**Background**
A brand that sells small-robot parts online needs a continuous-rotation hobby servo: a geared drive that turns a wheel or horn endlessly, with its speed and direction set by an ordinary servo signal. Buyers are students and hobbyists. Returns come mostly from shafts that creep at the rest command, stripped teeth and torn leads. It is a cheap product, and cost matters greatly.

**Goals**
- Turn without end both ways on pulses of 1 to 2 ms every 20 ms, and rest at 1.5 ms. It needn't hold a load at rest.
- Let the user correct the rest point without opening the case or using special equipment.
- Reach 0.31 N·m at stall on 6 V, enough for 3 kg on a horn 10 mm from the axis, and bear 0.1 N·m continuously.
- Run free at 60 rpm or more on 6 V.
- Let the user open it with a hand tool to replace a worn gear.
- Survive parcel shipping, and tugs on the lead by hand.

**Constraints**
- 200,000 a year.
- Supply of 4.8 to 6 V, with at most 5.1 W drawn at 6 V.
- At most 40 g with its lead.
- Standard servo bay: panel cut-out 41.3 × 20.6 mm and four fixings of up to 4 mm on 49.5 × 10 mm. The servo may be tipped in, lead first.
- At most 60 mm long over the mounting, 30 mm deep below the mounting face and 18 mm high above it.
- Output axis on the long centre line, 10.1 mm from the middle of the fixings, toward the lead end.
- Standard 25-tooth horn spline, 5.9 mm outside, with a central 3 mm thread-forming screw.
- Lead 300 mm long, ending in a three-way socket at 2.54 mm pitch for 0.64 mm square pins: signal, supply, ground.
- Dry indoor use, 0 to 40 °C.

---

**What the horn asks of the inside**

Three kilograms at 10 mm is 3 × 9.81 × 0.01 = 0.29 N·m, so the 0.31 N·m stall is the governing torque. The same weight pulls the shaft sideways with 29 N. The input limit of 5.1 W allows 0.85 A at 6 V. A small brushed motor within that gives 2.1 mN·m stalled and about 14,800 rpm with an idle train. Losses in lead and bridge leave about 2.0 of the 2.1. At 68% estimated efficiency, the stall torque then takes a reduction of at least 310 / (2.0 × 0.68) = 228:1, and 60 rpm allows at most 14,800 / 60 = 247:1.

**Four stages on three axes**

Three stages would need about 6:1 each. Even at module 0.3, an 11-tooth pinion then needs a 66-tooth wheel, 0.3 × 68 = 20.4 mm across. The whole body may only be about 20 mm wide. Four stages fit: 11:52, 11:55, 10:37 and 12:32, together 233.2:1. With 52 teeth in the second stage too, the train would come to 220.5:1 and stall at 2.0 × 220.5 × 0.68 = 300 N·mm, 3% short. The extra teeth go there because the last two stages carry far more load.

Giving each shaft its own place fails on length. With the output at +10.1 mm from the middle, the next axes fall at −1.2 and −10.7. A fourth in line, another 9.5 mm on, would lie at −20.2, inside the end wall. So the train folds back. The first and third gears share one pin, and the second gear turns directly above the motor.

The motor stands shaft up at the end away from the output. A round 15.5 mm can would reach −2.95 and strike the circuit board, whose front edge is at −3.4. A can with flats 12 mm apart stops at −4.7 and leaves room for a partition.

**Teeth that grow toward the output**

At about 68% estimated efficiency, a stall puts 317 N·mm on the output gear, 131 on the third, 39 on the second, 9 on the first and 2.0 on the motor. The last mesh carries 317 / 8.22 = 39 N.

Faces and modules follow that load: 1.2 mm at module 0.3, 1.6 mm at 0.29, 2.8 mm at 0.4, and 4.3 mm at 0.5. The 0.29 fits the 55-tooth wheel on the same 9.5 mm centres as the first stage. It is no stock hob size, but both gears of that mesh are moulded. Root stress is estimated at up to 33 MPa, or 53 with the notch, against 65 for cold acetal. If the last stage kept the third's module and face, its load per area would rise from 39 / (4.3 × 0.5) to 39 / (2.8 × 0.4), nearly double, and the notch would yield.

The gears are acetal, each moulded in one piece. Metal gears would survive more abuse but add cost and mass. Only the motor pinion is metal: hobbed brass, pressed on the shaft's knurl, because just 0.63 mm of wall remains under its teeth.

**Carrying a gear above the motor**

The second gear's pin cannot pass through the motor shaft. A hollow boss on the gear deck therefore arches over the motor pinion and holds a short pin. The second gear has a bell-shaped hub that covers the boss. One side of the boss is flat, 1.35 mm from the motor axis. The first gear's teeth come to 1.46 mm, so that gear drops straight down its pin into mesh.

The price is a second gear whose bore starts 2.35 mm above the middle of its wheel. The bore is 6.45 mm long to limit tilt.

The two hardened pins are 1.5 mm thick and supported at both ends. The gears run on them with 0.05 mm of play, and each stack has 0.15 mm of end play.

**Bearings for a loaded horn**

The output gear and its shaft are one moulding. Its bearing centres are 8.75 mm apart, and the shaft tip is 6.8 mm above the upper one. The horn's pull and the tooth force together put up to about 60 N on either bearing. A plain upper bush with friction of 0.2 would lose 0.2 × 60 × 3 = 36 N·mm, over a tenth of the stall torque. Two shielded ball bearings avoid that: 6 × 10 × 3 mm above and 5 × 8 × 2.5 mm below.

The lower bearing's outer ring is pressed into the loose gear. The other rings slip on, so closing the case pushes no force through the balls. The spline's core sees 317 / 29.5 = 11 MPa in shear.

**A case in three storeys**

A case split lengthwise would cut every bearing seat in two. Three parts stacked on one another keep each seat whole: a top case over the gears, a middle case with the deck, and a bottom cover. Lips locate both seams.

At this volume all three are injection moulded, in 30% glass-filled nylon for stiff gear centres and strong screw threads. Most walls are 1.2 to 1.3 mm and drafted. The trim port needs a side pin in the middle case's mould; the rest of the case pulls straight.

The mounting tabs belong to the top case, so the upper bearing's load goes from seat to panel through one piece. Most of the tooth forces land on the deck, and their torque crosses the upper seam. Four 2 × 32 mm screws clamp the stack from below. Glue would be cheaper but would prevent gear replacement.

**A rest point the user can turn**

The output has no stop and no position sensor. An analogue board compares each command pulse with a 1.5 ms reference and drives the motor through an H-bridge. The motor's back-EMF shifts the reference, so pulse width sets speed.

A controller with a stored neutral would need a button or a programmer to correct it. A trimmer behind a 4.8 mm port in the end wall needs only a small screwdriver. At rest the bridge is open and the motor coasts.

**The lead and the hidden wires**

Three 1.2 mm cores are soldered to the board and leave through a rubber strain relief. The case squeezes its neck by 0.4 mm, and flanges on both sides of the wall take pulls and pushes. Two short wires run from the motor's tags, under the partition, to the board.

The motor, bearings, pins, screws, trimmer and crimped lead are bought.

**Building it and opening it again**

1. Press the pinion on the motor, insert the motor from below and fix it with two M2 screws through the deck.
2. Push in the pins, then drop on the first and second gears.
3. Add the output gear with its lower bearing, then the third gear, whose wheel overlaps it, then the upper bearing.
4. Grease the teeth and fit the top case.
5. Draw the lead through the strain relief, solder lead and motor wires, and fit the board.
6. Fit the cover, drive the four screws, set the rest point and apply the label.

For service, the same four screws release both the cover and the top case, and the gears lift out upward.

**Check against the brief**

- Endless rotation: met; nothing limits the output.
- Stall torque of 0.31 N·m: missed in the heat, on estimate. With the losses in lead and bridge taken off, 2.0 × 233.2 × 0.68 gives 317 N·mm, 2% over the need on a guessed efficiency. At 40 °C, copper's resistance is 8% above that at 20 °C, which leaves 317 / 1.08 = 294: too little. The motor needs a winding of lower resistance with as many turns, so that it reaches 2.1 mN·m at 0.85 A even when warm, then a test.
- Continuous 0.1 N·m: to be tested for motor heat.
- Free speed: not shown. The estimate, 14,800 / 233.2 = 63 rpm, is only 6% above the need, so the motor's maker has to guarantee 60 × 233.2 = 14,000 rpm, and it is to be tested with the motor's spread in speed.
- Supply range: to be tested at both ends, as the modelled board has no circuit yet. At 4.8 V the stall torque is only an estimated 0.24 N·m.
- Input power: missed in the cold. A steady stall draws up to 6 × 0.85 = 5.1 W, with no margin. At 0 °C the winding's resistance is 8% lower, and even with lead and bridge in circuit the stall draws 5.1 × (2.0 / 2.1) / 0.92 = 5.3 W. The board needs a current limit at 0.85 A, which isn't in the model yet; to be tested with it. Driven straight into reverse at full speed, the motor would add its back-EMF of 4.9 V to the supply and draw 6 × (6 + 4.9) / 7.1 = 9.2 W for a moment. So the board keeps the bridge open after a reversed command until the back-EMF is under 0.05 V, which adds less than 1% to the stall's draw. Reversals are a little slower for it, and a load that keeps the motor turning, as on a slope, meets no drive against it until then.
- Mass: met, 36 g of the 40 allowed.
- Envelope: met, 54.4 mm long (limit 60), 26.8 mm below the mounting face (30) and 16.1 mm above (18).
- Cut-out: met by the 40.8 × 20.1 mm body in 41.3 × 20.6 mm. The strain relief stands 4.7 mm beyond it, so tipping the servo in is to be tested.
- Fixings, output position, spline, horn screw, socket and 300 mm lead: met as drawn, with 4.5 mm holes on 49.5 × 10 mm, the axis at +10.1 mm, 25 teeth on 5.9 mm, a 2.5 mm hole for the 3 mm screw, and three ways at 2.54 mm.
- Pulse control and resting at 1.5 ms: to be tested, including drift with temperature.
- Rest adjustment from outside: the port reaches the trimmer; that its range covers the drift is to be tested on a working board.
- Opening by hand to replace a gear: met, four cross-recess screws. The output gear has to be supplied with its lower bearing already pressed in.
- Shipping and tugs on the lead: to be tested.
- Dry use at 0 to 40 °C: to be tested. The seams and port are unsealed.
- Cost at 200,000 a year: not costed; quotes are needed before release.

The main weak spot is the teeth. Acetal falls to about 45 MPa at 60 °C, below the notch stress. There is no clutch or current limit, so a stall in a case that is already hot, or a horn forced back against the powered motor, can strip them. That stays open: before release the most stressed teeth need over 53 × (2.1 / 2.0) / 45 = 1.24 times their face, as the motor is to give its full 2.1 mN·m, or a stronger material, and the horn a slipping clutch. A held stall also turns all its 5.1 W into heat and could burn a hand, and a load that lets the motor barely turn heats it almost as much.

The board therefore cuts the motor off after 5 s above 0.5 A, and keeps it off for 30 s. It reads the current across the bridge's lower transistors. The continuous 0.1 N·m takes about 0.4 A and doesn't trip it. Stalls repeated without end then average 5.1 × 5 / 35 = 0.7 W. A load just under 0.5 A can still draw 3 W for good, so a heat test has to confirm the limit and both times.

To the buyer: the model that follows shows the board without its circuit, and the winding, teeth and horn without the changes named above. Those changes have to be made, the current limit, the wait before a reversal and the cut-off proven on a working board, and the heat test passed, before release.

design.py (build123d, millimetres) builds the pieces and their assembly, and ends with product, the parts list, where each made piece names the folder of its shop programs. Its other words: bodies: what moves as one, the first standing still; joins: how the copies of a body hold; joints: a tree, each at 0 in the pose drawn; holds_by: the pair that keeps a setting, or hand, or load; couples: gears, screws, belts and cables; cables: drawn only; order: each copy with the way it comes from, and how far; show: about six seconds of the product at work; yearly: how many are made in a year; spec: the ratings, loads, sizes and flows of such a product; drives: what moves each axis; tools: tool points with their payload; tolerances: datums, sizes and fits that matter, by piece. Part 1 of 2:

FILE: design.py
"""Standard-size continuous-rotation servo: three moulded case parts, four spur stages, a DC motor and an analogue board."""
import math

from build123d import *


# ---- Case. Its three parts share one origin, the middle of the base; y runs from the motor end to the cable end.
LENGTH, WIDTH, CORNER = 40.8, 20.1, 1.2
DRAFT, STEEP_DRAFT = 0.6, 2  # long walls; short walls and bosses
WALL, TOP_WALL = 1.3, 1.2
LOWER_SEAM, UPPER_SEAM = 5.8, 26.8
SKIRT, LIP_H, LIP_PLAY = 0.6, 0.8, 0.05  # each seam is located by a lip inside a skirt
EDGE = 0.2  # round on the outer edges
FOOT_BLEND = 0.25  # where tabs, hood and collar rise from the case
COVE = 0.4  # round in the inside corners
LEAD_IN, BORE_LEAD_IN = 0.3, 0.2
PRESS, SLIP = 0.04, 0.02  # the lower bearing's outer ring is pressed into the loose gear; all other rings slip on by hand, up to a shoulder

SCREW_PITCH = (15.6, 36.4)
SCREW_D, SCREW_L, SCREW_HEAD_D, SCREW_HEAD_H = 2, 32, 3.8, 1.66  # their thread grips 2.7 diameters of the top case
SCREW_CLEAR, SCREW_PILOT, PILOT_END = 2.2, 1.7, 34.2
WAIST_Z = 21  # the screws' long holes are drafted from here both ways
COLUMN_R = 2.0

COVER_IN, BEVEL_H, BEVEL_ANGLE = 0.1, 2.3, 25  # the cover stands back at the seam, and its lower edges are bevelled
SEAT_Z, SEAT_R = 1.7, 2.15  # corner notches for the screw heads
DIMPLE_D, DIMPLE_DEPTH, PIP_D = 2, 0.2, 1.1  # the gate's pip, sunk in the middle of the base
FLOOR, SEAT_PAD = 1.2, 1.0
NOTCH_W, NOTCH_H = 5.0, 2.6  # for the strain relief's neck
PORT_D, PORT_Z = 4.8, 11.6  # trim port

TAB_SPAN, TAB_W, TAB_T, TAB_CORNER = 54.4, 18.4, 2.4, 1.4
MOUNT_PITCH, MOUNT_D, MOUNT_SLOT = (10, 49.5), 4.5, 2.8  # standard servo bay, 49.5 x 10
GUSSET_W, GUSSET_H, GUSSET_L, GUSSET_ROUND = 1.2, 1.3, 6.4, 0.35
SHOULDER_Z, LEDGE_Z, LEDGE_IN = 34.7, 35.1, 0.65
HOOD_Z, HOOD_W, HOOD_FRONT, HOOD_R, HOOD_BLEND, ARC_R = 36.8, 17.6, -14.4, 9.8, 2.5, 6.1
PLATFORM_Z, PLATFORM_BACK, PLATFORM_CORNER = 37.3, -1.7, 0.6
BUMP_Y, BUMP_R, BUMP_BLEND = -1.5, 1.9, 0.6
LABEL_Y = (HOOD_FRONT + PLATFORM_BACK) / 2
LABEL_W, LABEL_L, LABEL_T, LABEL_CORNER, LABEL_PLAY = 15.4, 10.6, 0.2, 0.8, 0.1
STEP_D, STEP_Z, COLLAR_D, COLLAR_Z, COLLAR_BORE = 13, 37.9, 11, 38.6, 6.4
HOOD_WALL = 1.05

# ---- Axes: output, centre pin, motor
OUTPUT_Y, LAST_CENTRES, FIRST_CENTRES = 10.1, 11.3, 9.5
CENTRE_Y = OUTPUT_Y - LAST_CENTRES
MOTOR_Y = CENTRE_Y - FIRST_CENTRES

# ---- Gear train, 233:1, in silicone grease. Each set of teeth: module, count, profile shift
# Every mesh has a contact ratio of 1.38 or more, and keeps 1.2 with all play taken up.
MOTOR_PINION, FIRST_WHEEL = (0.3, 11, 0.35), (0.3, 52, -0.2)  # the hob's finest module
FIRST_PINION, SECOND_WHEEL = (0.29, 11, 0.38), (0.29, 55, -0.66)  # both are moulded, so no hob sets their module
SECOND_PINION, THIRD_WHEEL = (0.4, 10, 0.33), (0.4, 37, -0.1)
THIRD_PINION, OUTPUT_WHEEL = (0.5, 12, 0.4), (0.5, 32, 0.25)
PRESSURE_ANGLE, ADDENDUM, DEDENDUM, THINNING, ROOT_ROUND = 20, 1, 1.25, 0.08, 0.4  # the last four in modules
FIRST_FACE, SECOND_FACE, THIRD_FACE, OUTPUT_FACE = 1.2, 1.6, 2.8, 4.3  # a stall bends the roots to 33 MPa, 53 with their notch; acetal yields at 65
PIN_D, LONG_PIN, SHORT_PIN, PIN_SOCKET = 1.5, 16, 10, 1.52  # the pins push into the deck without play, and the top case slips over them
GEAR_BORE = 1.55  # moulded on ground core pins
HUB_D, FIRST_HUB_D, THRUST = 3.4, 8, 0.2  # a raised hub keeps each wheel off its neighbour
BELL_D, BELL_BORE, BELL_ROOF = 9.4, 7.2, 1.2  # the second gear's raised hub
THIRD_RIM_D, THIRD_WEB = 11.4, 1.6
PIP_ROOM, WELL_D, WELL_X = 0.5, 2, 5.1  # for the pips that the gates leave: a groove under the first gear, a well in the second
END_PLAY, WHEEL_GAP, TIP_ROOM = 0.15, 0.35, 0.2
FIRST_H = THRUST + FIRST_FACE + SECOND_FACE + 2 * WHEEL_GAP
THIRD_PINION_H = OUTPUT_FACE + WHEEL_GAP
THIRD_H = THIRD_PINION_H + THIRD_FACE + THRUST

# ---- Gear deck
DECK_Z, DECK_T, PAD_H, PAD_D = 22.9, 1.5, 0.2, 4
FIRST_Z = DECK_Z + PAD_H
THIRD_Z = FIRST_Z + FIRST_H
SECOND_Z = FIRST_Z + THRUST + FIRST_FACE + WHEEL_GAP
SECOND_H = THIRD_Z + THIRD_H - SECOND_Z
PIN_TOP, PIN_FLOOR = 36.2, 0.9
TOWER_R, TOWER_ROOF, TOWER_SHOULDER, TOWER_NECK_R, TOWER_TOP = 3.25, 25.4, 26.4, 2.1, 28  # hollow boss over the pinion
TOWER_FLAT, TOWER_DRAFT = 1.35, 0.5  # its flat side, from the motor's axis, lets the first gear drop straight down its pin
BELL_DEPTH = TOWER_TOP - SECOND_Z
BELL_H = BELL_DEPTH + BELL_ROOF
POST_D, POST_BORE = 6, 2.8  # carries the lower bearing
RIB_T, DECK_RIB_H = 0.9, 1.5

# ---- Output gear and its bearings (bore, outside, width)
UPPER_BEARING, LOWER_BEARING, RING = (6, 10, 3), (5, 8, 2.5), 0.3  # MR106ZZ and MR85ZZ; the inner ring's share of the section
OUTPUT_Z, UPPER_BEARING_Z, SHAFT_PLAY = 26.1, 34.6, 0.15
SEAT_WALL, RING_LAND, SHAFT_CORE_D = 1.1, 0.55, 3.6  # round the upper bearing; the shoulder on an outer ring
OUTPUT_HUB_D, OUTPUT_RIM_D, OUTPUT_WEB, SHAFT_SHOULDER_D = 10.2, 12.6, 1.9, 6.7
SPLINE_Z, SPLINE_TOP, SPLINE_RAMP = 38.7, 42.9, 0.5  # its grooves run out on a ramp, which leads the upper bearing onto the journal
SPLINE_TEETH, SPLINE_D, SPLINE_ROOT, SPLINE_ROUND = 25, 5.9, 5.4, 0.7  # standard 25-tooth servo spline
HORN_HOLE, HORN_HOLE_DEPTH, HORN_SINK = 2.5, 8, 3.5  # for a thread-forming horn screw of 3

# ---- Motor, a flat 030 can
MOTOR_D, MOTOR_FLATS, MOTOR_L, MOTOR_CAP = 15.5, 12, 18.6, 2
MOTOR_BOSS_D, MOTOR_BOSS_H, MOTOR_SHAFT_D, MOTOR_SHAFT_L = 4.7, 1.5, 1.5, 3.7
MOTOR_HOLES, MOTOR_HOLE_ANGLE, MOTOR_THREAD_L = 10, 30, 2.5
TAG_SPAN, TAG_ANGLE, TAG_W, TAG_T, TAG_DROP, TAG_L = 8, -23, 1.5, 0.3, 1, 1.4  # the tags are bent outward
MOTOR_Z = DECK_Z - DECK_T
MOTOR_SCREW_L, MOTOR_HEAD_D, MOTOR_HEAD_H, MOTOR_HEAD_SUNK = 3, 3, 0.6, 0.5
PINION_L, PINION_Z, PINION_CHAMFER = 2, DECK_Z + 0.2, 0.15
KNURL_D = 1.56  # over the crests of a fine straight knurl on the shaft's end, which bite the pinion's drilled bore; drawn plain
PINION_BORE = MOTOR_SHAFT_D
POCKET_PLAY, POCKET_RIBS = 0.1, 6

# ---- Limits of the moulded bores and seats that set the gears' centres: under and over the size, and zones of position
GEAR_BORE_BAND, DECK_PIN_BAND, SOCKET_BAND, MOTOR_SEAT_BAND = [-0.02, 0.045], [-0.04, 0.025], [-0.01, 0.055], [-0.02, 0.055]
JOURNAL_BAND, BEARING_SEAT_BAND, POCKET_BAND = [-0.065, 0.015], [-0.02, 0.075], [-0.055, 0.03]
CENTRE_PIN_ZONE, MOTOR_SEAT_ZONE = 0.095, 0.115

# ---- Board, trimmer, lead
BOARD_Z, BOARD_T, BOARD_W, BOARD_FRONT, BOARD_BACK = 6.6, 1.0, 17, -3.4, 18.7
BOARD_NOTCH_R = COLUMN_R + 0.25  # clears the screw columns
BOARD_NOTCH = tuple(pitch / 2 - BOARD_NOTCH_R for pitch in SCREW_PITCH)
BOARD_RIBS_Y, BOARD_GRIP = (-0.5, 13), 0.7  # ribs of case and cover pinch its long edges
TRIMMER_Y, TRIMMER_PITCH, TRIMMER_HOLE = 15.2, 2.5, 1.0
TRIMMER_W, TRIMMER_T, ROTOR_D, ROTOR_T, LEG_L = 6.4, 1.6, 4.6, 1.4, 1.8
LEAD_PADS_Y, LEAD_PITCH, MOTOR_PADS, WIRE_HOLE = 8.8, 2, (3.7, -1.5), 0.8
WIRE_D, MOTOR_WIRE_D = 1.2, 0.9
LEAD_Z = LOWER_SEAM - NOTCH_H / 2
FLANGE_W, FLANGE_H, FLANGE_T = 7, 4.4, 1.1
NOSE_ROOT, NOSE_TIP, NOSE_L = (6.2, 3.8), (5.5, 3.0), 3.6
KEEPER_H, KEEPER_T = 3.8, 1.5  # the strain relief's inner flange
MOUTH, MOUTH_DEPTH = (4.3, 1.8), 0.8  # the lead leaves by a wider mouth
LEAD_SLOT, NECK_SQUEEZE = (3.4, 1.0), 0.4  # its slot grips the ribbon, and the case squeezes its neck
PLUG_L, PLUG_W, PLUG_T, PLUG_REAR, PLUG_PITCH = 14, 7.9, 2.6, (8.2, 5.4, 3.0), 2.54  # three-way servo socket, 2.54 pitch
PLUG_AT, LOOP_W, LOOP_Y = (PLUG_L / 2, -52, PLUG_REAR[2] - PLUG_T / 2), 56, 74

UP = (Align.CENTER, Align.CENTER, Align.MIN)
DOWN = (Align.CENTER, Align.CENTER, Align.MAX)


def level(z):
    return Plane.XY.offset(z)


def lean(height, angle=DRAFT):
    return height * math.tan(math.radians(angle))


def tip_radius(teeth):
    module, count, shift = teeth
    return module * (count / 2 + shift + ADDENDUM)


def polar(radius, degrees):
    return radius * math.cos(math.radians(degrees)), radius * math.sin(math.radians(degrees))


def drafted(sketch, amount, angle):
    """The sketch drawn up or down, its walls leaning in by the angle (out, if that is negative)."""
    solids = []
    for face in sketch.faces():
        with BuildPart() as prism:
            extrude(face, abs(amount), dir=(0, 0, math.copysign(1, amount)))
            walls = [wall for wall in prism.faces() if abs(wall.normal_at().Z) < 0.5]
            draft(walls, Plane(face.center(), z_dir=(0, 0, amount)), angle)
        solids.append(prism.part)
    return solids


def hollow(sketch, amount, angle):
    """A drafted room with coved corners at its far end."""
    with BuildPart() as room:
        add(drafted(sketch, amount, angle))
        fillet(room.edges().group_by(Axis.Z)[-1 if amount > 0 else 0], COVE)
    return room.part


def case_outline(z, inset=0.0):
    with BuildSketch(level(z)) as outline:
        RectangleRounded(WIDTH - 2 * inset, LENGTH - 2 * inset, max(CORNER - inset, 0.6))
    return outline.sketch


def corner_blocks(z, radius):
    """Four blocks that run from round each screw out past the case's corners."""
    size = 10
    with BuildSketch(level(z)) as blocks:
        with GridLocations(*(pitch + size - 2 * radius for pitch in SCREW_PITCH), 2, 2):
            RectangleRounded(size, size, radius)
    return blocks.sketch


def room_outline(z, wall, column=COLUMN_R):
    """The inside of a case part, between its four screw columns."""
    with BuildSketch(level(z)) as outline:
        Rectangle(WIDTH - 2 * wall, LENGTH - 2 * wall)
        add(corner_blocks(0, column), mode=Mode.SUBTRACT)
    return outline.sketch


def hood_outline(z, inset=0.0):
    """The raised hood: round over the output gear, straight over the third gear, and an arc over the second."""
    with BuildSketch(level(z)) as outline:
        with Locations((0, HOOD_FRONT + inset)):
            RectangleRounded(HOOD_W - 2 * inset, OUTPUT_Y - HOOD_FRONT - inset, PLATFORM_CORNER, align=(Align.CENTER, Align.MIN))
        with Locations((0, OUTPUT_Y)):
            Circle(HOOD_R - 1.5 * inset)  # the wall is thicker round the bearing
        with Locations((0, MOTOR_Y)):
            Circle(ARC_R - inset)
        fillet(outline.vertices().group_by(Axis.Y)[-1], HOOD_BLEND + inset)
        fillet(outline.vertices().filter_by_position(Axis.X, -ARC_R, ARC_R), COVE + inset)
    return outline.sketch


def gear_outline(teeth, z, tooth_at=None, gap_at=None):
    """Involute teeth with round roots, a tooth or a gap centred on the given angle."""
    module, count, shift = teeth
    alpha = math.radians(PRESSURE_ANGLE)
    base, tip, root = module * count / 2 * math.cos(alpha), tip_radius(teeth), module * (count / 2 + shift - DEDENDUM)
    involute = lambda angle: math.tan(angle) - angle
    half = lambda r: math.degrees((math.pi / 2 + 2 * shift * math.tan(alpha) - THINNING) / count + involute(alpha) - involute(math.acos(min(base / r, 1))))
    foot, pitch = max(root + ROOT_ROUND * module, base), 360 / count
    middle = (foot + tip) / 2
    first = tooth_at if gap_at is None else gap_at + pitch / 2
    with BuildLine() as tooth:
        for side in (-1, 1):
            ThreePointArc(*(polar(r, side * half(r)) for r in (foot, middle, tip)))
        Line(polar(tip, -half(tip)), polar(tip, half(tip)))
        ThreePointArc(polar(foot, half(foot)), polar(root, pitch / 2), polar(foot, pitch - half(foot)))
    with BuildSketch(level(z)) as outline:
        make_face([edge.rotate(Axis.Z, first + k * pitch) for k in range(count) for edge in tooth.edges()])
    return outline.sketch


def cross_recess(z, span, arm):
    with BuildSketch(level(z)) as cross:
        Rectangle(span, arm)
        Rectangle(arm, span)
    return cross.sketch


def make_top_case():
    tab_top, lip_top, hood_foot = UPPER_SEAM + TAB_T, UPPER_SEAM + LIP_H, SHOULDER_Z - EDGE
    ceiling, hood_ceiling = LEDGE_Z - TOP_WALL, HOOD_Z - HOOD_WALL
    seat_top = UPPER_BEARING_Z + UPPER_BEARING[2] + SHAFT_PLAY
    socket_z = THIRD_Z + THIRD_H + END_PLAY
    with BuildPart() as top:
        # body, ledge and hood
        extrude(case_outline(UPPER_SEAM), SHOULDER_Z - UPPER_SEAM, taper=DRAFT)
        fillet(top.edges().group_by(Axis.Z)[-1], EDGE)
        extrude(case_outline(SHOULDER_Z, LEDGE_IN), LEDGE_Z - SHOULDER_Z, taper=STEEP_DRAFT)
        fillet(top.edges().group_by(Axis.Z)[-1], EDGE)
        add(drafted(hood_outline(hood_foot), HOOD_Z - hood_foot, DRAFT))
        fillet(top.edges().group_by(Axis.Z)[-1], EDGE)
        # blend round the hood's foot, as far as the ledge reaches
        with BuildPart() as blend:
            extrude(case_outline(LEDGE_Z, -1), -EDGE)
            add(drafted(hood_outline(hood_foot), HOOD_Z - hood_foot, DRAFT))
            fillet(blend.faces().filter_by(Axis.Z).sort_by(Axis.Z)[-2].inner_wires()[0].edges(), FOOT_BLEND)
            extrude(case_outline(LEDGE_Z, LEDGE_IN + FOOT_BLEND), 2 * FOOT_BLEND, mode=Mode.INTERSECT)
        # label platform, with the bump over the centre pin
        with BuildSketch(level(hood_foot), mode=Mode.PRIVATE) as platform:
            with Locations((0, LABEL_Y)):
                RectangleRounded(HOOD_W, PLATFORM_BACK - HOOD_FRONT, PLATFORM_CORNER)
            with Locations((0, BUMP_Y)):
                Circle(BUMP_R)
            fillet(platform.vertices().filter_by_position(Axis.X, -BUMP_R, BUMP_R).group_by(Axis.Y)[0], BUMP_BLEND)
        with BuildPart() as raised:
            add(drafted(platform.sketch, PLATFORM_Z - hood_foot, DRAFT))
            fillet(raised.edges().group_by(Axis.Z)[-1], EDGE)
        with BuildSketch(level(PLATFORM_Z), mode=Mode.PRIVATE) as recess:
            with Locations((0, LABEL_Y)):
                RectangleRounded(LABEL_W + 2 * LABEL_PLAY, LABEL_L + 2 * LABEL_PLAY, LABEL_CORNER + LABEL_PLAY)
        add(drafted(recess.sketch, -LABEL_T, STEEP_DRAFT), mode=Mode.SUBTRACT)
        # stepped collar
        for d, low, high in ((STEP_D, HOOD_Z, STEP_Z), (COLLAR_D, STEP_Z, COLLAR_Z)):
            with BuildSketch(level(low)):
                with Locations((0, OUTPUT_Y)):
                    Circle(d / 2)
            extrude(amount=high - low, taper=STEEP_DRAFT)
            fillet(top.edges(Select.LAST).filter_by(GeomType.CIRCLE).group_by(Axis.Z)[0], FOOT_BLEND)
            fillet(top.edges().group_by(Axis.Z)[-1], EDGE)
        # mounting tabs and their gussets
        with BuildPart() as tabs:
            with BuildSketch(level(UPPER_SEAM), mode=Mode.PRIVATE) as plan:
                RectangleRounded(TAB_W, TAB_SPAN, TAB_CORNER)
                with GridLocations(*MOUNT_PITCH, 2, 2):
                    Circle(MOUNT_D / 2, mode=Mode.SUBTRACT)
                with GridLocations(MOUNT_PITCH[0], TAB_SPAN, 2, 2):
                    Rectangle(MOUNT_SLOT, MOUNT_D, mode=Mode.SUBTRACT)
            add(drafted(plan.sketch, TAB_T, DRAFT))
            fillet(tabs.edges().group_by(Axis.Z)[-1], EDGE)
        with BuildPart() as gusset:
            root, sole = LENGTH / 2 - EDGE, tab_top - TAB_T / 2
            with BuildSketch(Plane.YZ):
                Polygon((root, sole), (root + GUSSET_L, sole), (root + GUSSET_L, tab_top), (root, tab_top + GUSSET_H), align=None)
            extrude(amount=GUSSET_W / 2, both=True)
            draft(gusset.faces().filter_by(Axis.X), level(tab_top), STEEP_DRAFT)
            fillet(gusset.edges().group_by(Axis.Z)[-2], GUSSET_ROUND)
            # blend along the tab's root
            with BuildSketch(Plane.YZ):
                toe = LENGTH / 2 - lean(TAB_T + FOOT_BLEND) + FOOT_BLEND
                Polygon((root, tab_top), (toe, tab_top), (toe, tab_top + FOOT_BLEND), (root, tab_top + FOOT_BLEND), align=None)
                with Locations((toe, tab_top + FOOT_BLEND)):
                    Circle(FOOT_BLEND, mode=Mode.SUBTRACT)
            extrude(amount=WIDTH / 2 - CORNER, both=True)
            mirror(about=Plane.XZ)
        # gear room
        extrude(case_outline(UPPER_SEAM, SKIRT), LIP_H, taper=STEEP_DRAFT, mode=Mode.SUBTRACT)
        add(hollow(room_outline(lip_top, TOP_WALL), ceiling - lip_top, DRAFT), mode=Mode.SUBTRACT)
        add(hollow(hood_outline(ceiling, HOOD_WALL), hood_ceiling - ceiling, STEEP_DRAFT), mode=Mode.SUBTRACT)
        with Locations((0, CENTRE_Y, ceiling)):
            Cylinder(tip_radius(THIRD_WHEEL) + TIP_ROOM, socket_z - ceiling, align=UP, mode=Mode.SUBTRACT)
        with Locations(level(lip_top)):
            with GridLocations(*SCREW_PITCH, 2, 2):
                Cylinder(SCREW_PILOT / 2, PILOT_END - lip_top, align=UP, mode=Mode.SUBTRACT)
                Cone(SCREW_PILOT / 2 + LEAD_IN, SCREW_PILOT / 2, LEAD_IN, align=UP, mode=Mode.SUBTRACT)
        # sockets for the two gear pins
        with Locations((0, CENTRE_Y, socket_z), (0, MOTOR_Y, socket_z)):
            Cone(HUB_D / 2, HUB_D / 2 + lean(hood_ceiling - socket_z, 5), hood_ceiling - socket_z, align=UP)
            Cylinder(PIN_SOCKET / 2, PIN_TOP + END_PLAY - socket_z, align=UP, mode=Mode.SUBTRACT)
            Cone(PIN_SOCKET / 2 + LEAD_IN, PIN_SOCKET / 2, LEAD_IN, align=UP, mode=Mode.SUBTRACT)
        # seat of the upper bearing, relieved over its inner ring
        seat_r = (UPPER_BEARING[1] + SLIP) / 2
        with Locations((0, OUTPUT_Y, socket_z)):
            Cone(seat_r + SEAT_WALL, seat_r + SEAT_WALL + 0.1, hood_ceiling - socket_z, align=UP)
            Cylinder(seat_r, seat_top - socket_z, align=UP, mode=Mode.SUBTRACT)
            Cone(seat_r + LEAD_IN, seat_r, LEAD_IN, align=UP, mode=Mode.SUBTRACT)
        with Locations((0, OUTPUT_Y, seat_top)):
            Cone(seat_r - RING_LAND, seat_r - RING_LAND - 0.2, 0.15, align=UP, mode=Mode.SUBTRACT)
            Cone(COLLAR_BORE / 2 + 0.05, COLLAR_BORE / 2, COLLAR_Z - seat_top, align=UP, mode=Mode.SUBTRACT)
    return top.part


def pinion_room():
    """A straight seat centres the motor's boss in the deck, and runs on up round the pinion with draft."""
    seat_r = (MOTOR_BOSS_D + SLIP) / 2
    with BuildPart() as room:
        with Locations((0, MOTOR_Y, MOTOR_Z)):
            Cone(seat_r + LEAD_IN, seat_r, LEAD_IN, align=UP)
            Cylinder(seat_r, DECK_T, align=UP)
        with Locations((0, MOTOR_Y, DECK_Z)):
            Cone(seat_r, seat_r - lean(TOWER_ROOF - DECK_Z), TOWER_ROOF - DECK_Z, align=UP)
    return room.part


def board_ribs(z):
    """Four ribs on the side walls, which reach over the board's long edges."""
    with BuildSketch(level(z)) as ribs:
        inner, outer = BOARD_W / 2 - BOARD_GRIP, WIDTH / 2 - WALL + 0.3
        with Locations(*[(side * (inner + outer) / 2, y) for side in (-1, 1) for y in BOARD_RIBS_Y]):
            Rectangle(outer - inner, RIB_T)
    return ribs.sketch


def make_middle_case():
    lip_top, rebate_top, board_top = UPPER_SEAM + LIP_H, LOWER_SEAM + LIP_H, BOARD_Z + BOARD_T
    with BuildPart() as middle:
        extrude(case_outline(LOWER_SEAM), UPPER_SEAM - LOWER_SEAM, taper=DRAFT)
        extrude(case_outline(UPPER_SEAM, SKIRT + LIP_PLAY), LIP_H, taper=STEEP_DRAFT)
        # gear room above the deck, motor and board room below it
        add(hollow(room_outline(lip_top, WALL + lean(lip_top - LOWER_SEAM) / 2), DECK_Z - lip_top, DRAFT), mode=Mode.SUBTRACT)
        with Locations((0, OUTPUT_Y, THIRD_Z - WHEEL_GAP)):
            Cylinder(tip_radius(OUTPUT_WHEEL) + TIP_ROOM, lip_top - THIRD_Z + WHEEL_GAP, align=UP, mode=Mode.SUBTRACT)
        extrude(case_outline(LOWER_SEAM, SKIRT), LIP_H, taper=STEEP_DRAFT, mode=Mode.SUBTRACT)
        add(hollow(room_outline(rebate_top, WALL), MOTOR_Z - rebate_top, DRAFT), mode=Mode.SUBTRACT)
        with Locations(level(WAIST_Z)):
            with GridLocations(*SCREW_PITCH, 2, 2):
                Cone(SCREW_CLEAR / 2 + lean(WAIST_Z - rebate_top), SCREW_CLEAR / 2, WAIST_Z - rebate_top, align=DOWN, mode=Mode.SUBTRACT)
                Cone(SCREW_CLEAR / 2, SCREW_CLEAR / 2 + lean(lip_top - WAIST_Z), lip_top - WAIST_Z, align=UP, mode=Mode.SUBTRACT)
        # motor pocket: a partition against one flat of the can and two ribs against the other
        flat = MOTOR_FLATS / 2 + POCKET_PLAY + lean(MOTOR_Z - rebate_top)
        with BuildSketch(level(rebate_top), mode=Mode.PRIVATE) as pocket:
            with Locations((0, MOTOR_Y + flat)):
                Rectangle(WIDTH - 2 * WALL + 0.4, RIB_T, align=(Align.CENTER, Align.MIN))
            with Locations((-POCKET_RIBS / 2, MOTOR_Y - flat), (POCKET_RIBS / 2, MOTOR_Y - flat)):
                Rectangle(RIB_T, LENGTH / 2 - WALL + 0.2 + MOTOR_Y - flat, align=(Align.CENTER, Align.MAX))
        add(drafted(pocket.sketch, MOTOR_Z - rebate_top, -DRAFT))
        add(drafted(board_ribs(board_top), MOTOR_Z - board_top, -DRAFT))
        # seat of the centre pin, tied to the partition
        with BuildSketch(level(MOTOR_Z), mode=Mode.PRIVATE) as seat:
            with Locations((0, CENTRE_Y)):
                Circle(HUB_D / 2)
                Rectangle(RIB_T, CENTRE_Y - MOTOR_Y - flat - RIB_T / 2, align=(Align.CENTER, Align.MAX))
        add(drafted(seat.sketch, PIN_TOP - LONG_PIN - PIN_FLOOR - MOTOR_Z, STEEP_DRAFT))
        # the first gear's thrust pad, and the groove round it in which the pip of its gate runs
        with Locations((0, CENTRE_Y, DECK_Z - PIP_ROOM)):
            Cone(FIRST_HUB_D / 2, FIRST_HUB_D / 2 + PIP_ROOM, PIP_ROOM, align=UP, mode=Mode.SUBTRACT)
            Cone(PAD_D / 2 + 0.1, PAD_D / 2, PIP_ROOM + PAD_H, align=UP)
        # post of the lower bearing and its ribs
        with BuildSketch(level(DECK_Z)):
            with Locations((0, OUTPUT_Y)):
                Rectangle(WIDTH - 2 * WALL, RIB_T)
                Rectangle(RIB_T, LENGTH / 2 - WALL - OUTPUT_Y, align=(Align.CENTER, Align.MIN))
        extrude(amount=DECK_RIB_H, taper=STEEP_DRAFT)
        with Locations((0, OUTPUT_Y, DECK_Z)):
            Cone(POST_D / 2, POST_D / 2 - 0.05, OUTPUT_Z - DECK_Z, align=UP)
            Cylinder((LOWER_BEARING[0] - SLIP) / 2, OUTPUT_Z + LOWER_BEARING[2] - DECK_Z, align=UP)
        chamfer(middle.edges().group_by(Axis.Z)[-1], LEAD_IN)
        with Locations((0, OUTPUT_Y, MOTOR_Z)):
            Cone(POST_BORE / 2 + 0.2, POST_BORE / 2, OUTPUT_Z + LOWER_BEARING[2] - MOTOR_Z, align=UP, mode=Mode.SUBTRACT)
        # hollow boss over the motor pinion, open to the first gear on its flat side
        for radius, low, high in ((TOWER_R, DECK_Z, TOWER_SHOULDER), (TOWER_NECK_R, TOWER_SHOULDER, TOWER_TOP)):
            with BuildSketch(level(low)):
                with Locations((0, MOTOR_Y)):
                    Circle(radius)
                with Locations((0, MOTOR_Y + TOWER_FLAT - lean(low - DECK_Z, TOWER_DRAFT))):
                    Rectangle(2 * radius, radius, align=(Align.CENTER, Align.MIN), mode=Mode.SUBTRACT)
            extrude(amount=high - low, taper=TOWER_DRAFT)
        add(pinion_room(), mode=Mode.SUBTRACT)
        for y, mouth, length in ((CENTRE_Y, FIRST_Z, LONG_PIN), (MOTOR_Y, TOWER_TOP, SHORT_PIN)):
            with Locations((0, y, mouth)):
                Cylinder(PIN_D / 2, mouth - PIN_TOP + length, align=DOWN, mode=Mode.SUBTRACT)
                Cone(PIN_D / 2, PIN_D / 2 + BORE_LEAD_IN / 2, BORE_LEAD_IN, align=DOWN, mode=Mode.SUBTRACT)
        with Locations((0, MOTOR_Y, DECK_Z)):
            with PolarLocations(MOTOR_HOLES / 2, 2, MOTOR_HOLE_ANGLE):
                CounterBoreHole(SCREW_CLEAR / 2, MOTOR_HEAD_D / 2 + 0.15, MOTOR_HEAD_SUNK, DECK_T)
        # trim port
        with Locations(Location((0, LENGTH / 2, PORT_Z), (90, 0, 0))):
            Cone(PORT_D / 2, PORT_D / 2 - lean(2 * WALL, STEEP_DRAFT), 2 * WALL, align=UP, mode=Mode.SUBTRACT)
    return middle.part


def cable_notch():
    with BuildSketch(level(LOWER_SEAM - NOTCH_H)) as notch:
        with Locations((0, LENGTH / 2)):
            Rectangle(NOTCH_W, 2 * WALL + 1)
    return drafted(notch.sketch, NOTCH_H + LIP_H, -DRAFT)[0]


def make_bottom_cover():
    lip_top = LOWER_SEAM + LIP_H
    with BuildPart() as cover:
        add(drafted(case_outline(LOWER_SEAM, COVER_IN), BEVEL_H - LOWER_SEAM, DRAFT))
        add(drafted(case_outline(BEVEL_H, COVER_IN + lean(LOWER_SEAM - BEVEL_H)), -BEVEL_H, BEVEL_ANGLE))
        extrude(case_outline(LOWER_SEAM, SKIRT + LIP_PLAY), LIP_H, taper=STEEP_DRAFT)
        add(drafted(corner_blocks(0, SEAT_R), SEAT_Z, STEEP_DRAFT), mode=Mode.SUBTRACT)
        # the tray's inside runs straight down past the bevel, and leaves a pad over each screw seat
        with BuildPart(mode=Mode.SUBTRACT) as tray:
            add(drafted(case_outline(lip_top, WALL), FLOOR - lip_top, DRAFT))
            fillet(tray.edges().group_by(Axis.Z)[0], COVE)
            add(drafted(corner_blocks(lip_top, COLUMN_R), FLOOR - lip_top, -DRAFT), mode=Mode.SUBTRACT)
            add(drafted(corner_blocks(FLOOR, SEAT_R + SEAT_PAD), SEAT_Z + SEAT_PAD - FLOOR, STEEP_DRAFT), mode=Mode.SUBTRACT)
            add(drafted(board_ribs(BOARD_Z), FLOOR - BOARD_Z, -DRAFT), mode=Mode.SUBTRACT)
        with Locations(level(SEAT_Z)):
            with GridLocations(*SCREW_PITCH, 2, 2):
                Cylinder(SCREW_CLEAR / 2, lip_top - SEAT_Z, align=UP, mode=Mode.SUBTRACT)
        add(cable_notch(), mode=Mode.SUBTRACT)
        Cone(DIMPLE_D / 2, DIMPLE_D / 2 - DIMPLE_DEPTH / 2, DIMPLE_DEPTH, align=UP, mode=Mode.SUBTRACT)
        Cone(PIP_D / 2, PIP_D / 2 + DIMPLE_DEPTH / 4, DIMPLE_DEPTH, align=UP)
    return cover.part


def make_first_gear():
    with BuildPart() as gear:
        Cone(FIRST_HUB_D / 2, FIRST_HUB_D / 2 + 0.1, THRUST, align=UP)
        extrude(gear_outline(FIRST_WHEEL, THRUST, gap_at=-90), FIRST_FACE)
        extrude(gear_outline(FIRST_PINION, THRUST + FIRST_FACE, tooth_at=-90), FIRST_H - THRUST - FIRST_FACE)
        Cylinder(GEAR_BORE / 2, FIRST_H, align=UP, mode=Mode.SUBTRACT)
        Cone(GEAR_BORE / 2 + BORE_LEAD_IN, GEAR_BORE / 2, BORE_LEAD_IN, align=UP, mode=Mode.SUBTRACT)
    return gear.part


def make_second_gear():
    neck_r, pinion_z = tip_radius(SECOND_PINION) + 0.1, THIRD_Z + OUTPUT_FACE - SECOND_Z
    with BuildPart() as gear:
        extrude(gear_outline(SECOND_WHEEL, 0, gap_at=90), SECOND_FACE)
        with BuildSketch(level(SECOND_FACE)):
            Circle(BELL_D / 2)
        extrude(amount=BELL_H - SECOND_FACE, taper=STEEP_DRAFT)
        fillet(gear.edges().group_by(Axis.Z)[-1], 3 * COVE)
        with Locations((0, 0, BELL_H)):
            Cone(neck_r + lean(pinion_z - BELL_H, STEEP_DRAFT), neck_r, pinion_z - BELL_H, align=UP)
        extrude(gear_outline(SECOND_PINION, pinion_z, tooth_at=90), SECOND_H - pinion_z)
        with BuildSketch(mode=Mode.PRIVATE) as bell:
            Circle(BELL_BORE / 2)
        add(hollow(bell.sketch, BELL_DEPTH, STEEP_DRAFT), mode=Mode.SUBTRACT)
        with Locations((0, 0, BELL_DEPTH)):
            Cylinder(GEAR_BORE / 2, SECOND_H - BELL_DEPTH, align=UP, mode=Mode.SUBTRACT)
            Cone(GEAR_BORE / 2 + BORE_LEAD_IN, GEAR_BORE / 2, BORE_LEAD_IN, align=UP, mode=Mode.SUBTRACT)
        with Locations((WELL_X, 0)):
            Cone(WELL_D / 2, WELL_D / 2 - lean(PIP_ROOM, 10), PIP_ROOM, align=UP, mode=Mode.SUBTRACT)
    return gear.part


def make_third_gear():
    with BuildPart() as gear:
        extrude(gear_outline(THIRD_PINION, 0, tooth_at=90), THIRD_PINION_H)
        extrude(gear_outline(THIRD_WHEEL, THIRD_PINION_H, gap_at=-90), THIRD_FACE)
        with BuildSketch(level(THIRD_PINION_H + THIRD_FACE), mode=Mode.PRIVATE) as recess:
            Circle(THIRD_RIM_D / 2)
        add(hollow(recess.sketch, THIRD_WEB - THIRD_FACE, STEEP_DRAFT), mode=Mode.SUBTRACT)
        with Locations((0, 0, THIRD_PINION_H + THIRD_WEB)):
            Cone(HUB_D / 2 + 0.2, HUB_D / 2, THIRD_H - THIRD_PINION_H - THIRD_WEB, align=UP)
        Cylinder(GEAR_BORE / 2, THIRD_H, align=UP, mode=Mode.SUBTRACT)
        Cone(GEAR_BORE / 2 + BORE_LEAD_IN, GEAR_BORE / 2, BORE_LEAD_IN, align=UP, mode=Mode.SUBTRACT)
    return gear.part


def make_output_gear():
    wheel_z, shoulder, spline_z, top = (z - OUTPUT_Z for z in (THIRD_Z, UPPER_BEARING_Z, SPLINE_Z, SPLINE_TOP))
    wheel_top, journal_r = wheel_z + OUTPUT_FACE, (UPPER_BEARING[0] - SLIP) / 2
    web_z, pocket_r, pocket_h = wheel_top - OUTPUT_WEB, (LOWER_BEARING[1] - PRESS) / 2, LOWER_BEARING[2]
    with BuildPart() as gear:
        # wheel, cored from below between its rim and the bearing hub
        extrude(gear_outline(OUTPUT_WHEEL, wheel_z, gap_at=-90), OUTPUT_FACE)
        with BuildSketch(level(wheel_z), mode=Mode.PRIVATE) as recess:
            Circle(OUTPUT_RIM_D / 2)
        add(hollow(recess.sketch, web_z - wheel_z, STEEP_DRAFT), mode=Mode.SUBTRACT)
        Cone(OUTPUT_HUB_D / 2, OUTPUT_HUB_D / 2 + lean(web_z), web_z, align=UP)
        # shoulder and journal of the upper bearing
        with Locations((0, 0, wheel_top)):
            Cone(SHAFT_SHOULDER_D / 2 + lean(shoulder - wheel_top), SHAFT_SHOULDER_D / 2, shoulder - wheel_top, align=UP)
            Cylinder(journal_r, spline_z - wheel_top, align=UP)
        with Locations((0, 0, spline_z)):
            Cone(journal_r, SPLINE_ROOT / 2 - 0.05, SPLINE_RAMP, align=UP)
        # spline
        with BuildPart() as spline:
            with BuildSketch(level(spline_z)):
                pitch = 360 / SPLINE_TEETH
                flanks = ((SPLINE_ROOT, -0.4), (SPLINE_D, -0.12), (SPLINE_D, 0.12), (SPLINE_ROOT, 0.4))
                Polygon(*[polar(d / 2, (k + part) * pitch) for k in range(SPLINE_TEETH) for d, part in flanks], align=None)
            extrude(amount=top - spline_z)
            with BuildPart(mode=Mode.INTERSECT) as crown:
                Cylinder(UPPER_BEARING[0] / 2, top, align=UP)
                fillet(crown.edges().group_by(Axis.Z)[-1], SPLINE_ROUND)
        with Locations((0, 0, top)):
            Cone(HORN_HOLE / 2 - 0.1, HORN_HOLE / 2, HORN_HOLE_DEPTH, align=DOWN, mode=Mode.SUBTRACT)
            Cone(HORN_HOLE / 2 - 0.1, HORN_SINK / 2, 0.6, align=DOWN, mode=Mode.SUBTRACT)
        # pocket of the lower bearing, relieved over its inner ring, and the core of the shaft
        Cylinder(pocket_r, pocket_h, align=UP, mode=Mode.SUBTRACT)
        Cone(pocket_r + LEAD_IN, pocket_r, LEAD_IN, align=UP, mode=Mode.SUBTRACT)
        with Locations((0, 0, pocket_h)):
            Cone(pocket_r - RING_LAND, pocket_r - 2 * RING_LAND, RING_LAND, align=UP, mode=Mode.SUBTRACT)
            Cone(SHAFT_CORE_D / 2, SHAFT_CORE_D / 2 - 0.3, top - HORN_HOLE_DEPTH - OUTPUT_WEB - pocket_h, align=UP, mode=Mode.SUBTRACT)
    return gear.part


def make_motor_pinion():
    with BuildPart() as pinion:
        extrude(gear_outline(MOTOR_PINION, 0, tooth_at=90), PINION_L)
        # the teeth's ends lead the first gear into mesh
        with BuildPart(mode=Mode.INTERSECT) as blank:
            Cylinder(tip_radius(MOTOR_PINION) + PINION_CHAMFER, PINION_L, align=UP)
            chamfer(blank.edges().group_by(Axis.Z)[-1], 2 * PINION_CHAMFER)
        Cylinder(PINION_BORE / 2, PINION_L, align=UP, mode=Mode.SUBTRACT)
        Cone(PINION_BORE / 2 + PINION_CHAMFER, PINION_BORE / 2, PINION_CHAMFER, align=UP, mode=Mode.SUBTRACT)
    return pinion.part


def make_strain_relief():
    """Its origin lies in the outer face of the end wall, on the lead's axis."""
    across = lambda y: Plane.XZ.offset(-y)
    neck = WALL + 0.1
    with BuildPart() as relief:
        with BuildSketch(across(0)):
            RectangleRounded(FLANGE_W, FLANGE_H, 0.5)
        extrude(amount=-FLANGE_T)
        for y, size in ((FLANGE_T, NOSE_ROOT), (FLANGE_T + NOSE_L, NOSE_TIP)):
            with BuildSketch(across(y)):
                RectangleRounded(*size, 0.5)
        loft()
        with BuildSketch(across(0)):
            Rectangle(NOTCH_W, NOTCH_H + NECK_SQUEEZE)
        extrude(amount=neck)
        with BuildSketch(across(-neck)):
            RectangleRounded(FLANGE_W, KEEPER_H, 0.5)
        extrude(amount=KEEPER_T)
        with BuildSketch(across(FLANGE_T + NOSE_L)):
            SlotOverall(*LEAD_SLOT)
        extrude(amount=FLANGE_T + NOSE_L + neck + KEEPER_T, mode=Mode.SUBTRACT)
        with BuildSketch(across(FLANGE_T + NOSE_L)):
            RectangleRounded(*MOUTH, 0.5)
        extrude(amount=MOUTH_DEPTH, mode=Mode.SUBTRACT)
    return relief.part


def make_label():
    with BuildPart() as label:
        with BuildSketch():
            RectangleRounded(LABEL_W, LABEL_L, LABEL_CORNER)
        extrude(amount=LABEL_T)
    return label.part


TRIMMER_LEGS = [(-TRIMMER_PITCH, 0), (0, -TRIMMER_PITCH), (TRIMMER_PITCH, 0)]
LEAD_PADS = [(k * LEAD_PITCH, LEAD_PADS_Y) for k in (-1, 0, 1)]  # signal, supply, ground
MOTOR_WIRE_PADS = [(side * MOTOR_PADS[0], MOTOR_PADS[1]) for side in (-1, 1)]


def make_board():
    with BuildPart() as board:
        with BuildSketch() as outline:
            with Locations((0, BOARD_FRONT)):
                Rectangle(BOARD_W, BOARD_BACK - BOARD_FRONT, align=(Align.CENTER, Align.MIN))
            add(corner_blocks(0, BOARD_NOTCH_R), mode=Mode.SUBTRACT)
            with Locations(*[(x, TRIMMER_Y + y) for x, y in TRIMMER_LEGS]):
                Circle(TRIMMER_HOLE / 2, mode=Mode.SUBTRACT)
            with Locations(*LEAD_PADS, *MOTOR_WIRE_PADS):
                Circle(WIRE_HOLE / 2, mode=Mode.SUBTRACT)
        extrude(amount=BOARD_T)
    return board.part


TRIMMER_AXIS = PORT_Z - BOARD_Z - BOARD_T


def make_trimmer():
    """Stands on z = 0 and faces +y."""
    with BuildPart() as trimmer:
        with BuildSketch(Plane.XZ.offset(-0.5)):
            with Locations((0, TRIMMER_AXIS)):
                Circle(TRIMMER_W / 2)
            Rectangle(TRIMMER_W, TRIMMER_AXIS, align=(Align.CENTER, Align.MIN))
        extrude(amount=TRIMMER_T)
        with Locations(*[(x, y, -LEG_L) for x, y in TRIMMER_LEGS]):
            Box(0.8, 0.3, LEG_L + TRIMMER_AXIS, align=UP)
        with Locations((0, -TRIMMER_PITCH, TRIMMER_AXIS)):
            Box(0.8, TRIMMER_PITCH - 1, 0.3, align=(Align.CENTER, Align.MIN, Align.MAX))
        with Locations(Plane.XZ.offset(-0.5)):
            with Locations((0, TRIMMER_AXIS)):
                Cylinder(1.03, TRIMMER_T - 0.3, align=UP, mode=Mode.SUBTRACT)
    return trimmer.part


def make_trimmer_rotor():
    with BuildPart() as rotor:
        Cylinder(ROTOR_D / 2, ROTOR_T, align=UP)
        chamfer(rotor.edges().group_by(Axis.Z)[-1], 0.2)
        Cylinder(1, TRIMMER_T - 0.4, align=DOWN)
        extrude(cross_recess(ROTOR_T, 3.2, 0.7), -1, mode=Mode.SUBTRACT)
    return rotor.part


def make_motor():
    """Can, magnets, armature and brushes as one solid"""
    with BuildPart() as motor:
        for low, high, less in ((MOTOR_CAP - MOTOR_L, 0, 0), (-MOTOR_L, MOTOR_CAP - MOTOR_L, 0.2)):
            with BuildSketch(level(low)):
                Circle((MOTOR_D - less) / 2)
                Rectangle(MOTOR_D, MOTOR_FLATS - less, mode=Mode.INTERSECT)
            extrude(amount=high - low)
        fillet(motor.edges().group_by(Axis.Z)[-1], 0.6)
        Cylinder(MOTOR_BOSS_D / 2, MOTOR_BOSS_H, align=UP)
        with Locations((0, 0, -MOTOR_L)):
            Cylinder(2.5, 0.7, align=DOWN)  # rear bush
            with PolarLocations(TAG_SPAN / 2, 2, TAG_ANGLE):
                Box(TAG_T, TAG_W, TAG_DROP, align=DOWN)
                with Locations((0, 0, -TAG_DROP)):
                    Box(TAG_L, TAG_W, TAG_T, align=(Align.MIN, Align.CENTER, Align.MIN))
        with Locations((0, 0, MOTOR_BOSS_H)):
            Cylinder(MOTOR_SHAFT_D / 2 + 0.02, MOTOR_L + MOTOR_BOSS_H, align=DOWN, mode=Mode.SUBTRACT)
        with PolarLocations(MOTOR_HOLES / 2, 2, MOTOR_HOLE_ANGLE):
            Cylinder(SCREW_D / 2, MOTOR_THREAD_L, align=DOWN, mode=Mode.SUBTRACT)
    return motor.part


def make_motor_shaft():
    with BuildPart() as shaft:
        with Locations((0, 0, MOTOR_SHAFT_L)):
            Cylinder(MOTOR_SHAFT_D / 2, MOTOR_SHAFT_L + MOTOR_L - 0.1, align=DOWN)
        chamfer(shaft.edges().group_by(Axis.Z)[-1], 0.15)
        with Locations((0, 0, PINION_Z - MOTOR_Z)):
            Cylinder(KNURL_D / 2, PINION_L - PINION_CHAMFER, align=UP)
    return shaft.part


def bearing_ring(bore, outside, width):
    with BuildPart() as ring:
        Cylinder(outside / 2, width, align=UP)
        Cylinder(bore / 2, width, align=UP, mode=Mode.SUBTRACT)
        chamfer(ring.edges().filter_by(GeomType.CIRCLE), 0.1)
    return ring.part


def make_inner_ring(bearing):
    bore, outside, width = bearing
    return bearing_ring(bore, bore + RING * (outside - bore), width)


def make_outer_ring(bearing):
    """With the balls and shields as one solid"""
    bore, outside, width = bearing
    return bearing_ring(bore + RING * (outside - bore) + 0.06, outside, width)


def make_pin(length):
    with BuildPart() as pin:
        Cylinder(PIN_D / 2, length, align=UP)
        chamfer(pin.edges().filter_by(GeomType.CIRCLE), 0.15)
    return pin.part


def make_case_screw():
    with BuildPart() as screw:
        Cylinder(SCREW_HEAD_D / 2, SCREW_HEAD_H, align=UP)
        fillet(screw.edges().group_by(Axis.Z)[-1], 0.9)
        Cylinder(SCREW_D / 2, SCREW_L, align=DOWN)
        chamfer(screw.edges().group_by(Axis.Z)[0], 0.4)
        extrude(cross_recess(SCREW_HEAD_H, 2.1, 0.55), -1, taper=8, mode=Mode.SUBTRACT)
    return screw.part

def make_motor_screw():
    with BuildPart() as screw:
        Cylinder(MOTOR_HEAD_D / 2, MOTOR_HEAD_H, align=UP)
        fillet(screw.edges().group_by(Axis.Z)[-1], 0.25)
        Cylinder(SCREW_D / 2, MOTOR_SCREW_L, align=DOWN)
        chamfer(screw.edges().group_by(Axis.Z)[0], 0.2)
        extrude(cross_recess(MOTOR_HEAD_H, 1.7, 0.4), -0.7, taper=8, mode=Mode.SUBTRACT)
    return screw.part


CONTACT_W, CONTACT_L, CONTACT_FROM = 1.8, 10, 3


def make_plug():
    """The wires enter at y = 0, and the mouth faces -y."""
    along = (Align.CENTER, Align.MAX, Align.CENTER)
    with BuildSketch() as funnel:  # leads each pin in
        Rectangle(CONTACT_W, CONTACT_W)
    with BuildPart() as plug:
        Box(PLUG_W, PLUG_L, PLUG_T, align=along)
        chamfer(plug.edges().filter_by(Axis.Y).group_by(Axis.Z)[0], 0.5)  # keys it against reversal
        with Locations((0, 0, (PLUG_T - PLUG_REAR[2]) / 2)):
            Box(*PLUG_REAR, align=along)
        with GridLocations(PLUG_PITCH, 0, 3, 1):
            Box(CONTACT_W, CONTACT_FROM + CONTACT_L, CONTACT_W, align=along, mode=Mode.SUBTRACT)
            Box(1, PLUG_L, 1, align=along, mode=Mode.SUBTRACT)
            with Locations(Location((0, -PLUG_L, 0), (-90, 0, 0))):
                add(drafted(funnel.sketch, 0.4, 45), mode=Mode.SUBTRACT)
            with Locations((0, -8.4, 1)):
                Box(CONTACT_W, 1.8, 1, align=along, mode=Mode.SUBTRACT)  # latch window
            with Locations((-0.8, -5.8, 1), (0.8, -5.8, 1)):
                Box(0.2, 2.6, 1, align=along, mode=Mode.SUBTRACT)  # slits that free the latch
    return plug.part


def make_plug_contact():
    along = (Align.CENTER, Align.MAX, Align.CENTER)
    with BuildPart() as contact:
        Box(CONTACT_W, CONTACT_L, CONTACT_W, align=along)
        with Locations((0, -CONTACT_L / 2)):
            Box(0.7, CONTACT_L / 2, 0.7, align=along, mode=Mode.SUBTRACT)  # takes a 0.64 square pin
    return contact.part


def lead_core(k):
    """Way of one core of the 300 lead: from its pad, out through the strain relief, and round to the plug."""
    x, end, floor = k * WIRE_D, LENGTH / 2, WIRE_D / 2
    plug_x, plug_y, plug_z = PLUG_AT
    way = [
        ((k * LEAD_PITCH, LEAD_PADS_Y, BOARD_Z), (0, 0.35, -1)),
        ((k * (LEAD_PITCH + WIRE_D) / 2, LEAD_PADS_Y + 4.4, LEAD_Z - 1.1), (0, 1, 0)),
        ((x, end - WALL - KEEPER_T, LEAD_Z), (0, 1, 0)),
        ((x, end + FLANGE_T + NOSE_L, LEAD_Z), (0, 1, 0)),
        ((x + 0.2, 34, 4), (0.05, 1, -0.1)),
        ((x + 0.9, 42, 3.4), (0, 1, 0)),
        ((x + 0.6, 55, 3.4), (0, 1, 0)),
        ((x + 1.2, LOOP_Y, 3), (0.05, 1, -0.05)),
        ((LOOP_W / 2, LOOP_Y + LOOP_W / 2 - x, floor), (1, 0, 0)),
        ((LOOP_W - x, LOOP_Y, floor), (0, -1, 0)),
        ((LOOP_W - x, -10, floor), (0, -1, 0)),
        ((plug_x + 12, plug_y + x, plug_z), (-1, 0, 0)),
        ((plug_x, plug_y + k * PLUG_PITCH, plug_z), (-1, 0, 0)),
        ((plug_x - CONTACT_FROM, plug_y + k * PLUG_PITCH, plug_z), (-1, 0, 0)),
    ]
    return [["case", at, heading] for at, heading in way]


def motor_wire(side):
    x, y = polar(side * (TAG_SPAN + TAG_L) / 2, TAG_ANGLE)
    z, bend = MOTOR_Z - MOTOR_L - TAG_DROP + TAG_T / 2, 4 * MOTOR_WIRE_D
    pad_x, pad_y = side * MOTOR_PADS[0], MOTOR_PADS[1]
    return [
        ["case", (x, MOTOR_Y + y + TAG_W / 2, z), (0, 1, 0)],
        ["case", (pad_x, pad_y - bend, z), (0, 1, 0)],
        ["case", (pad_x, pad_y, z + bend), (0, 0, 1)],
        ["case", (pad_x, pad_y, BOARD_Z), (0, 0, 1)],
    ]


MOTOR_SCREWS = [polar(MOTOR_HOLES / 2, MOTOR_HOLE_ANGLE + turn) for turn in (0, 180)]

if __name__ == "__main__":
    case_screw, motor_screw, contact = make_case_screw(), make_motor_screw(), make_plug_contact()
    assembly = Compound(children=[
        Location((0, 0, 0)) * make_middle_case(),  # Middle case-1
        Location((0, 0, 0)) * make_top_case(),  # Top case-1
        Location((0, 0, 0)) * make_bottom_cover(),  # Bottom cover-1
        *[Location((at.position.X, at.position.Y, SEAT_Z), (180, 0, 0)) * case_screw for at in GridLocations(*SCREW_PITCH, 2, 2)],  # Case screw
        Location((0, LABEL_Y, PLATFORM_Z - LABEL_T)) * make_label(),  # Label-1
        Location((0, MOTOR_Y, MOTOR_Z)) * make_motor(),  # Motor-1
        Location((0, MOTOR_Y, MOTOR_Z)) * make_motor_shaft(),  # Motor shaft-1
        *[Location((x, MOTOR_Y + y, DECK_Z - MOTOR_HEAD_SUNK)) * motor_screw for x, y in MOTOR_SCREWS],  # Motor screw
        Location((0, MOTOR_Y, PINION_Z)) * make_motor_pinion(),  # Motor pinion-1
        Location((0, CENTRE_Y, PIN_TOP - LONG_PIN)) * make_pin(LONG_PIN),  # Centre pin-1
        Location((0, MOTOR_Y, PIN_TOP - SHORT_PIN)) * make_pin(SHORT_PIN),  # Short pin-1
        Location((0, CENTRE_Y, FIRST_Z)) * make_first_gear(),  # First gear-1
        Location((0, MOTOR_Y, SECOND_Z)) * make_second_gear(),  # Second gear-1
        Location((0, CENTRE_Y, THIRD_Z)) * make_third_gear(),  # Third gear-1
        Location((0, OUTPUT_Y, OUTPUT_Z)) * make_output_gear(),  # Output gear-1
        Location((0, OUTPUT_Y, OUTPUT_Z)) * make_inner_ring(LOWER_BEARING),  # Lower bearing inner ring-1
        Location((0, OUTPUT_Y, OUTPUT_Z)) * make_outer_ring(LOWER_BEARING),  # Lower bearing outer ring-1
        Location((0, OUTPUT_Y, UPPER_BEARING_Z)) * make_inner_ring(UPPER_BEARING),  # Upper bearing inner ring-1
        Location((0, OUTPUT_Y, UPPER_BEARING_Z)) * make_outer_ring(UPPER_BEARING),  # Upper bearing outer ring-1
        Location((0, 0, BOARD_Z)) * make_board(),  # Control board-1
        Location((0, TRIMMER_Y, BOARD_Z + BOARD_T)) * make_trimmer(),  # Trimmer-1
        Location((0, TRIMMER_Y + 0.5, PORT_Z), (-90, 0, 0)) * make_trimmer_rotor(),  # Trimmer rotor-1
        Location((0, LENGTH / 2, LEAD_Z)) * make_strain_relief(),  # Strain relief-1
        Location(PLUG_AT, (0, 0, -90)) * make_plug(),  # Plug-1
        *[Location((PLUG_AT[0] - CONTACT_FROM, PLUG_AT[1] + k * PLUG_PITCH, PLUG_AT[2]), (0, 0, -90)) * contact for k in (-1, 0, 1)],  # Plug contact
    ])

MOTOR = f"brushed DC motor 030, 6 V, 14800 rpm at 0.15 A, 2.1 mN m and 0.85 A at stall, shaft {MOTOR_SHAFT_D} with its end knurled to {KNURL_D}"
TRIMMER = "trimmer potentiometer RM-063, 10k, side adjust"
PLUG = "servo plug, 3-way socket, 2.54 pitch, 6 V DC 3 A, crimped on a 300 ribbon lead"
Z_AXIS, ABOVE, BELOW = [0, 0, 1], [0, 0, 1], [0, 0, -1]

product = {
    "name": "Continuous-rotation servo, standard size",
    "yearly": 200000,
    "pieces": {
        "Top case": {"folder": "top_case", "material": "PA6-GF30", "finish": "#2a2930 plastic"},
        "Middle case": {"folder": "middle_case", "material": "PA6-GF30", "finish": "#2a2930 plastic"},
        "Bottom cover": {"folder": "bottom_cover", "material": "PA6-GF30", "finish": "#2a2930 plastic"},
        "First gear": {"folder": "first_gear", "material": "acetal (POM)", "finish": "white plastic"},
        "Second gear": {"folder": "second_gear", "material": "acetal (POM)", "finish": "white plastic"},
        "Third gear": {"folder": "third_gear", "material": "acetal (POM)", "finish": "white plastic"},
        "Output gear": {"folder": "output_gear", "material": "acetal (POM)", "finish": "white plastic"},
        "Motor pinion": {"folder": "motor_pinion", "material": "brass C360", "finish": "brass"},
        "Strain relief": {"folder": "strain_relief", "material": "TPE", "finish": "black rubber"},
        "Label": {"folder": "label", "material": "PET", "finish": "white plastic"},
        "Control board": {"folder": "control_board", "material": "FR4", "finish": "green plastic"},
        "Case screw": {"bought": f"TAPPING {SCREW_D}x{SCREW_L}", "finish": "blackened steel"},
        "Motor screw": {"bought": "precision pan head screw M2x3, cross recess, with locking patch, JCIS 10-70", "material": "steel", "finish": "blackened steel", "grams": 0.08,
                        "threads": [{"male": True, "d": SCREW_D, "pitch": 0.4, "from": [0, 0, 0], "to": [0, 0, -MOTOR_SCREW_L]}]},
        "Centre pin": {"bought": f"hardened dowel pin {PIN_D} x {LONG_PIN}, ISO 8734", "material": "steel", "finish": "steel", "grams": 0.22},
        "Short pin": {"bought": f"hardened dowel pin {PIN_D} x {SHORT_PIN}, ISO 8734", "material": "steel", "finish": "steel", "grams": 0.14},
        "Upper bearing inner ring": {"bought": "ball bearing MR106ZZ, 6 x 10 x 3", "material": "steel", "finish": "steel", "grams": 0.25},
        "Upper bearing outer ring": {"bought": "ball bearing MR106ZZ, 6 x 10 x 3", "material": "steel", "finish": "steel", "grams": 0.45},
        "Lower bearing inner ring": {"bought": "ball bearing MR85ZZ, 5 x 8 x 2.5", "material": "steel", "finish": "steel", "grams": 0.12},
        "Lower bearing outer ring": {"bought": "ball bearing MR85ZZ, 5 x 8 x 2.5", "material": "steel", "finish": "steel", "grams": 0.23},
        "Motor": {"bought": MOTOR, "material": "steel", "finish": "zinc steel", "grams": 10.7,
                  "threads": [{"male": False, "d": SCREW_D, "pitch": 0.4, "from": [x, y, 0], "to": [x, y, -MOTOR_THREAD_L]} for x, y in MOTOR_SCREWS]},
        "Motor shaft": {"bought": MOTOR, "material": "steel", "finish": "steel", "grams": 0.3},
        "Trimmer": {"bought": TRIMMER, "material": "bakelite", "finish": "#1d3f9c plastic", "grams": 0.2},
        "Trimmer rotor": {"bought": TRIMMER, "material": "steel", "finish": "zinc steel", "grams": 0.1},
        "Plug": {"bought": PLUG, "material": "PBT-GF30", "finish": "black plastic", "grams": 0.25},
        "Plug contact": {"bought": PLUG, "material": "brass C260", "finish": "brass", "grams": 0.07},
    },
    "bodies": {
        "case": ["Middle case-1"],
        "output": ["Output gear-1", "Upper bearing inner ring-1", "Lower bearing outer ring-1"],
        "third gear": ["Third gear-1"],
        "second gear": ["Second gear-1"],
        "first gear": ["First gear-1"],
        "armature": ["Motor shaft-1", "Motor pinion-1"],
        "wiper": ["Trimmer rotor-1"],
    },
    "joins": [
        ["Motor pinion-1", "Motor shaft-1", "press"],
        ["Lower bearing outer ring-1", "Output gear-1", "press"],
        ["Trimmer-1", "Control board-1", "solder"],
        ["Label-1", "Top case-1", "glue"],
    ],
    "joints": [
        {"name": "output", "type": "hinge", "on": "case", "moves": "output", "at": [0, OUTPUT_Y, UPPER_BEARING_Z], "axis": Z_AXIS},
        {"name": "third gear", "type": "hinge", "on": "case", "moves": "third gear", "at": [0, CENTRE_Y, THIRD_Z], "axis": Z_AXIS},
        {"name": "second gear", "type": "hinge", "on": "case", "moves": "second gear", "at": [0, MOTOR_Y, SECOND_Z + BELL_H], "axis": Z_AXIS},
        {"name": "first gear", "type": "hinge", "on": "case", "moves": "first gear", "at": [0, CENTRE_Y, FIRST_Z], "axis": Z_AXIS},
        {"name": "motor", "type": "hinge", "on": "case", "moves": "armature", "at": [0, MOTOR_Y, MOTOR_Z], "axis": Z_AXIS},
        {"name": "trim", "type": "hinge", "on": "case", "moves": "wiper", "at": [0, TRIMMER_Y, PORT_Z], "axis": [0, 1, 0], "range": [-105, 105],
         "holds_by": ["Trimmer rotor-1", "Trimmer-1"]},
    ],
    "couples": [
        {"follows": "third gear", "drive": "output", "ratio": -OUTPUT_WHEEL[1] / THIRD_PINION[1], "between": ["Third gear-1", "Output gear-1"]},
        {"follows": "second gear", "drive": "third gear", "ratio": -THIRD_WHEEL[1] / SECOND_PINION[1], "between": ["Second gear-1", "Third gear-1"]},
        {"follows": "first gear", "drive": "second gear", "ratio": -SECOND_WHEEL[1] / FIRST_PINION[1], "between": ["First gear-1", "Second gear-1"]},
        {"follows": "motor", "drive": "first gear", "ratio": -FIRST_WHEEL[1] / MOTOR_PINION[1], "between": ["Motor pinion-1", "First gear-1"]},
    ],
    # the peak is the stall at 6 V, a third of it is for good; the output runs free at 63 rpm on 6 V, and at 47 on 4.8 V
    "drives": [{"joint": "output", "by": ["Motor-1", "Motor shaft-1"], "rated": 0.1, "peak": 0.317, "speed": 380, "brake": False}],
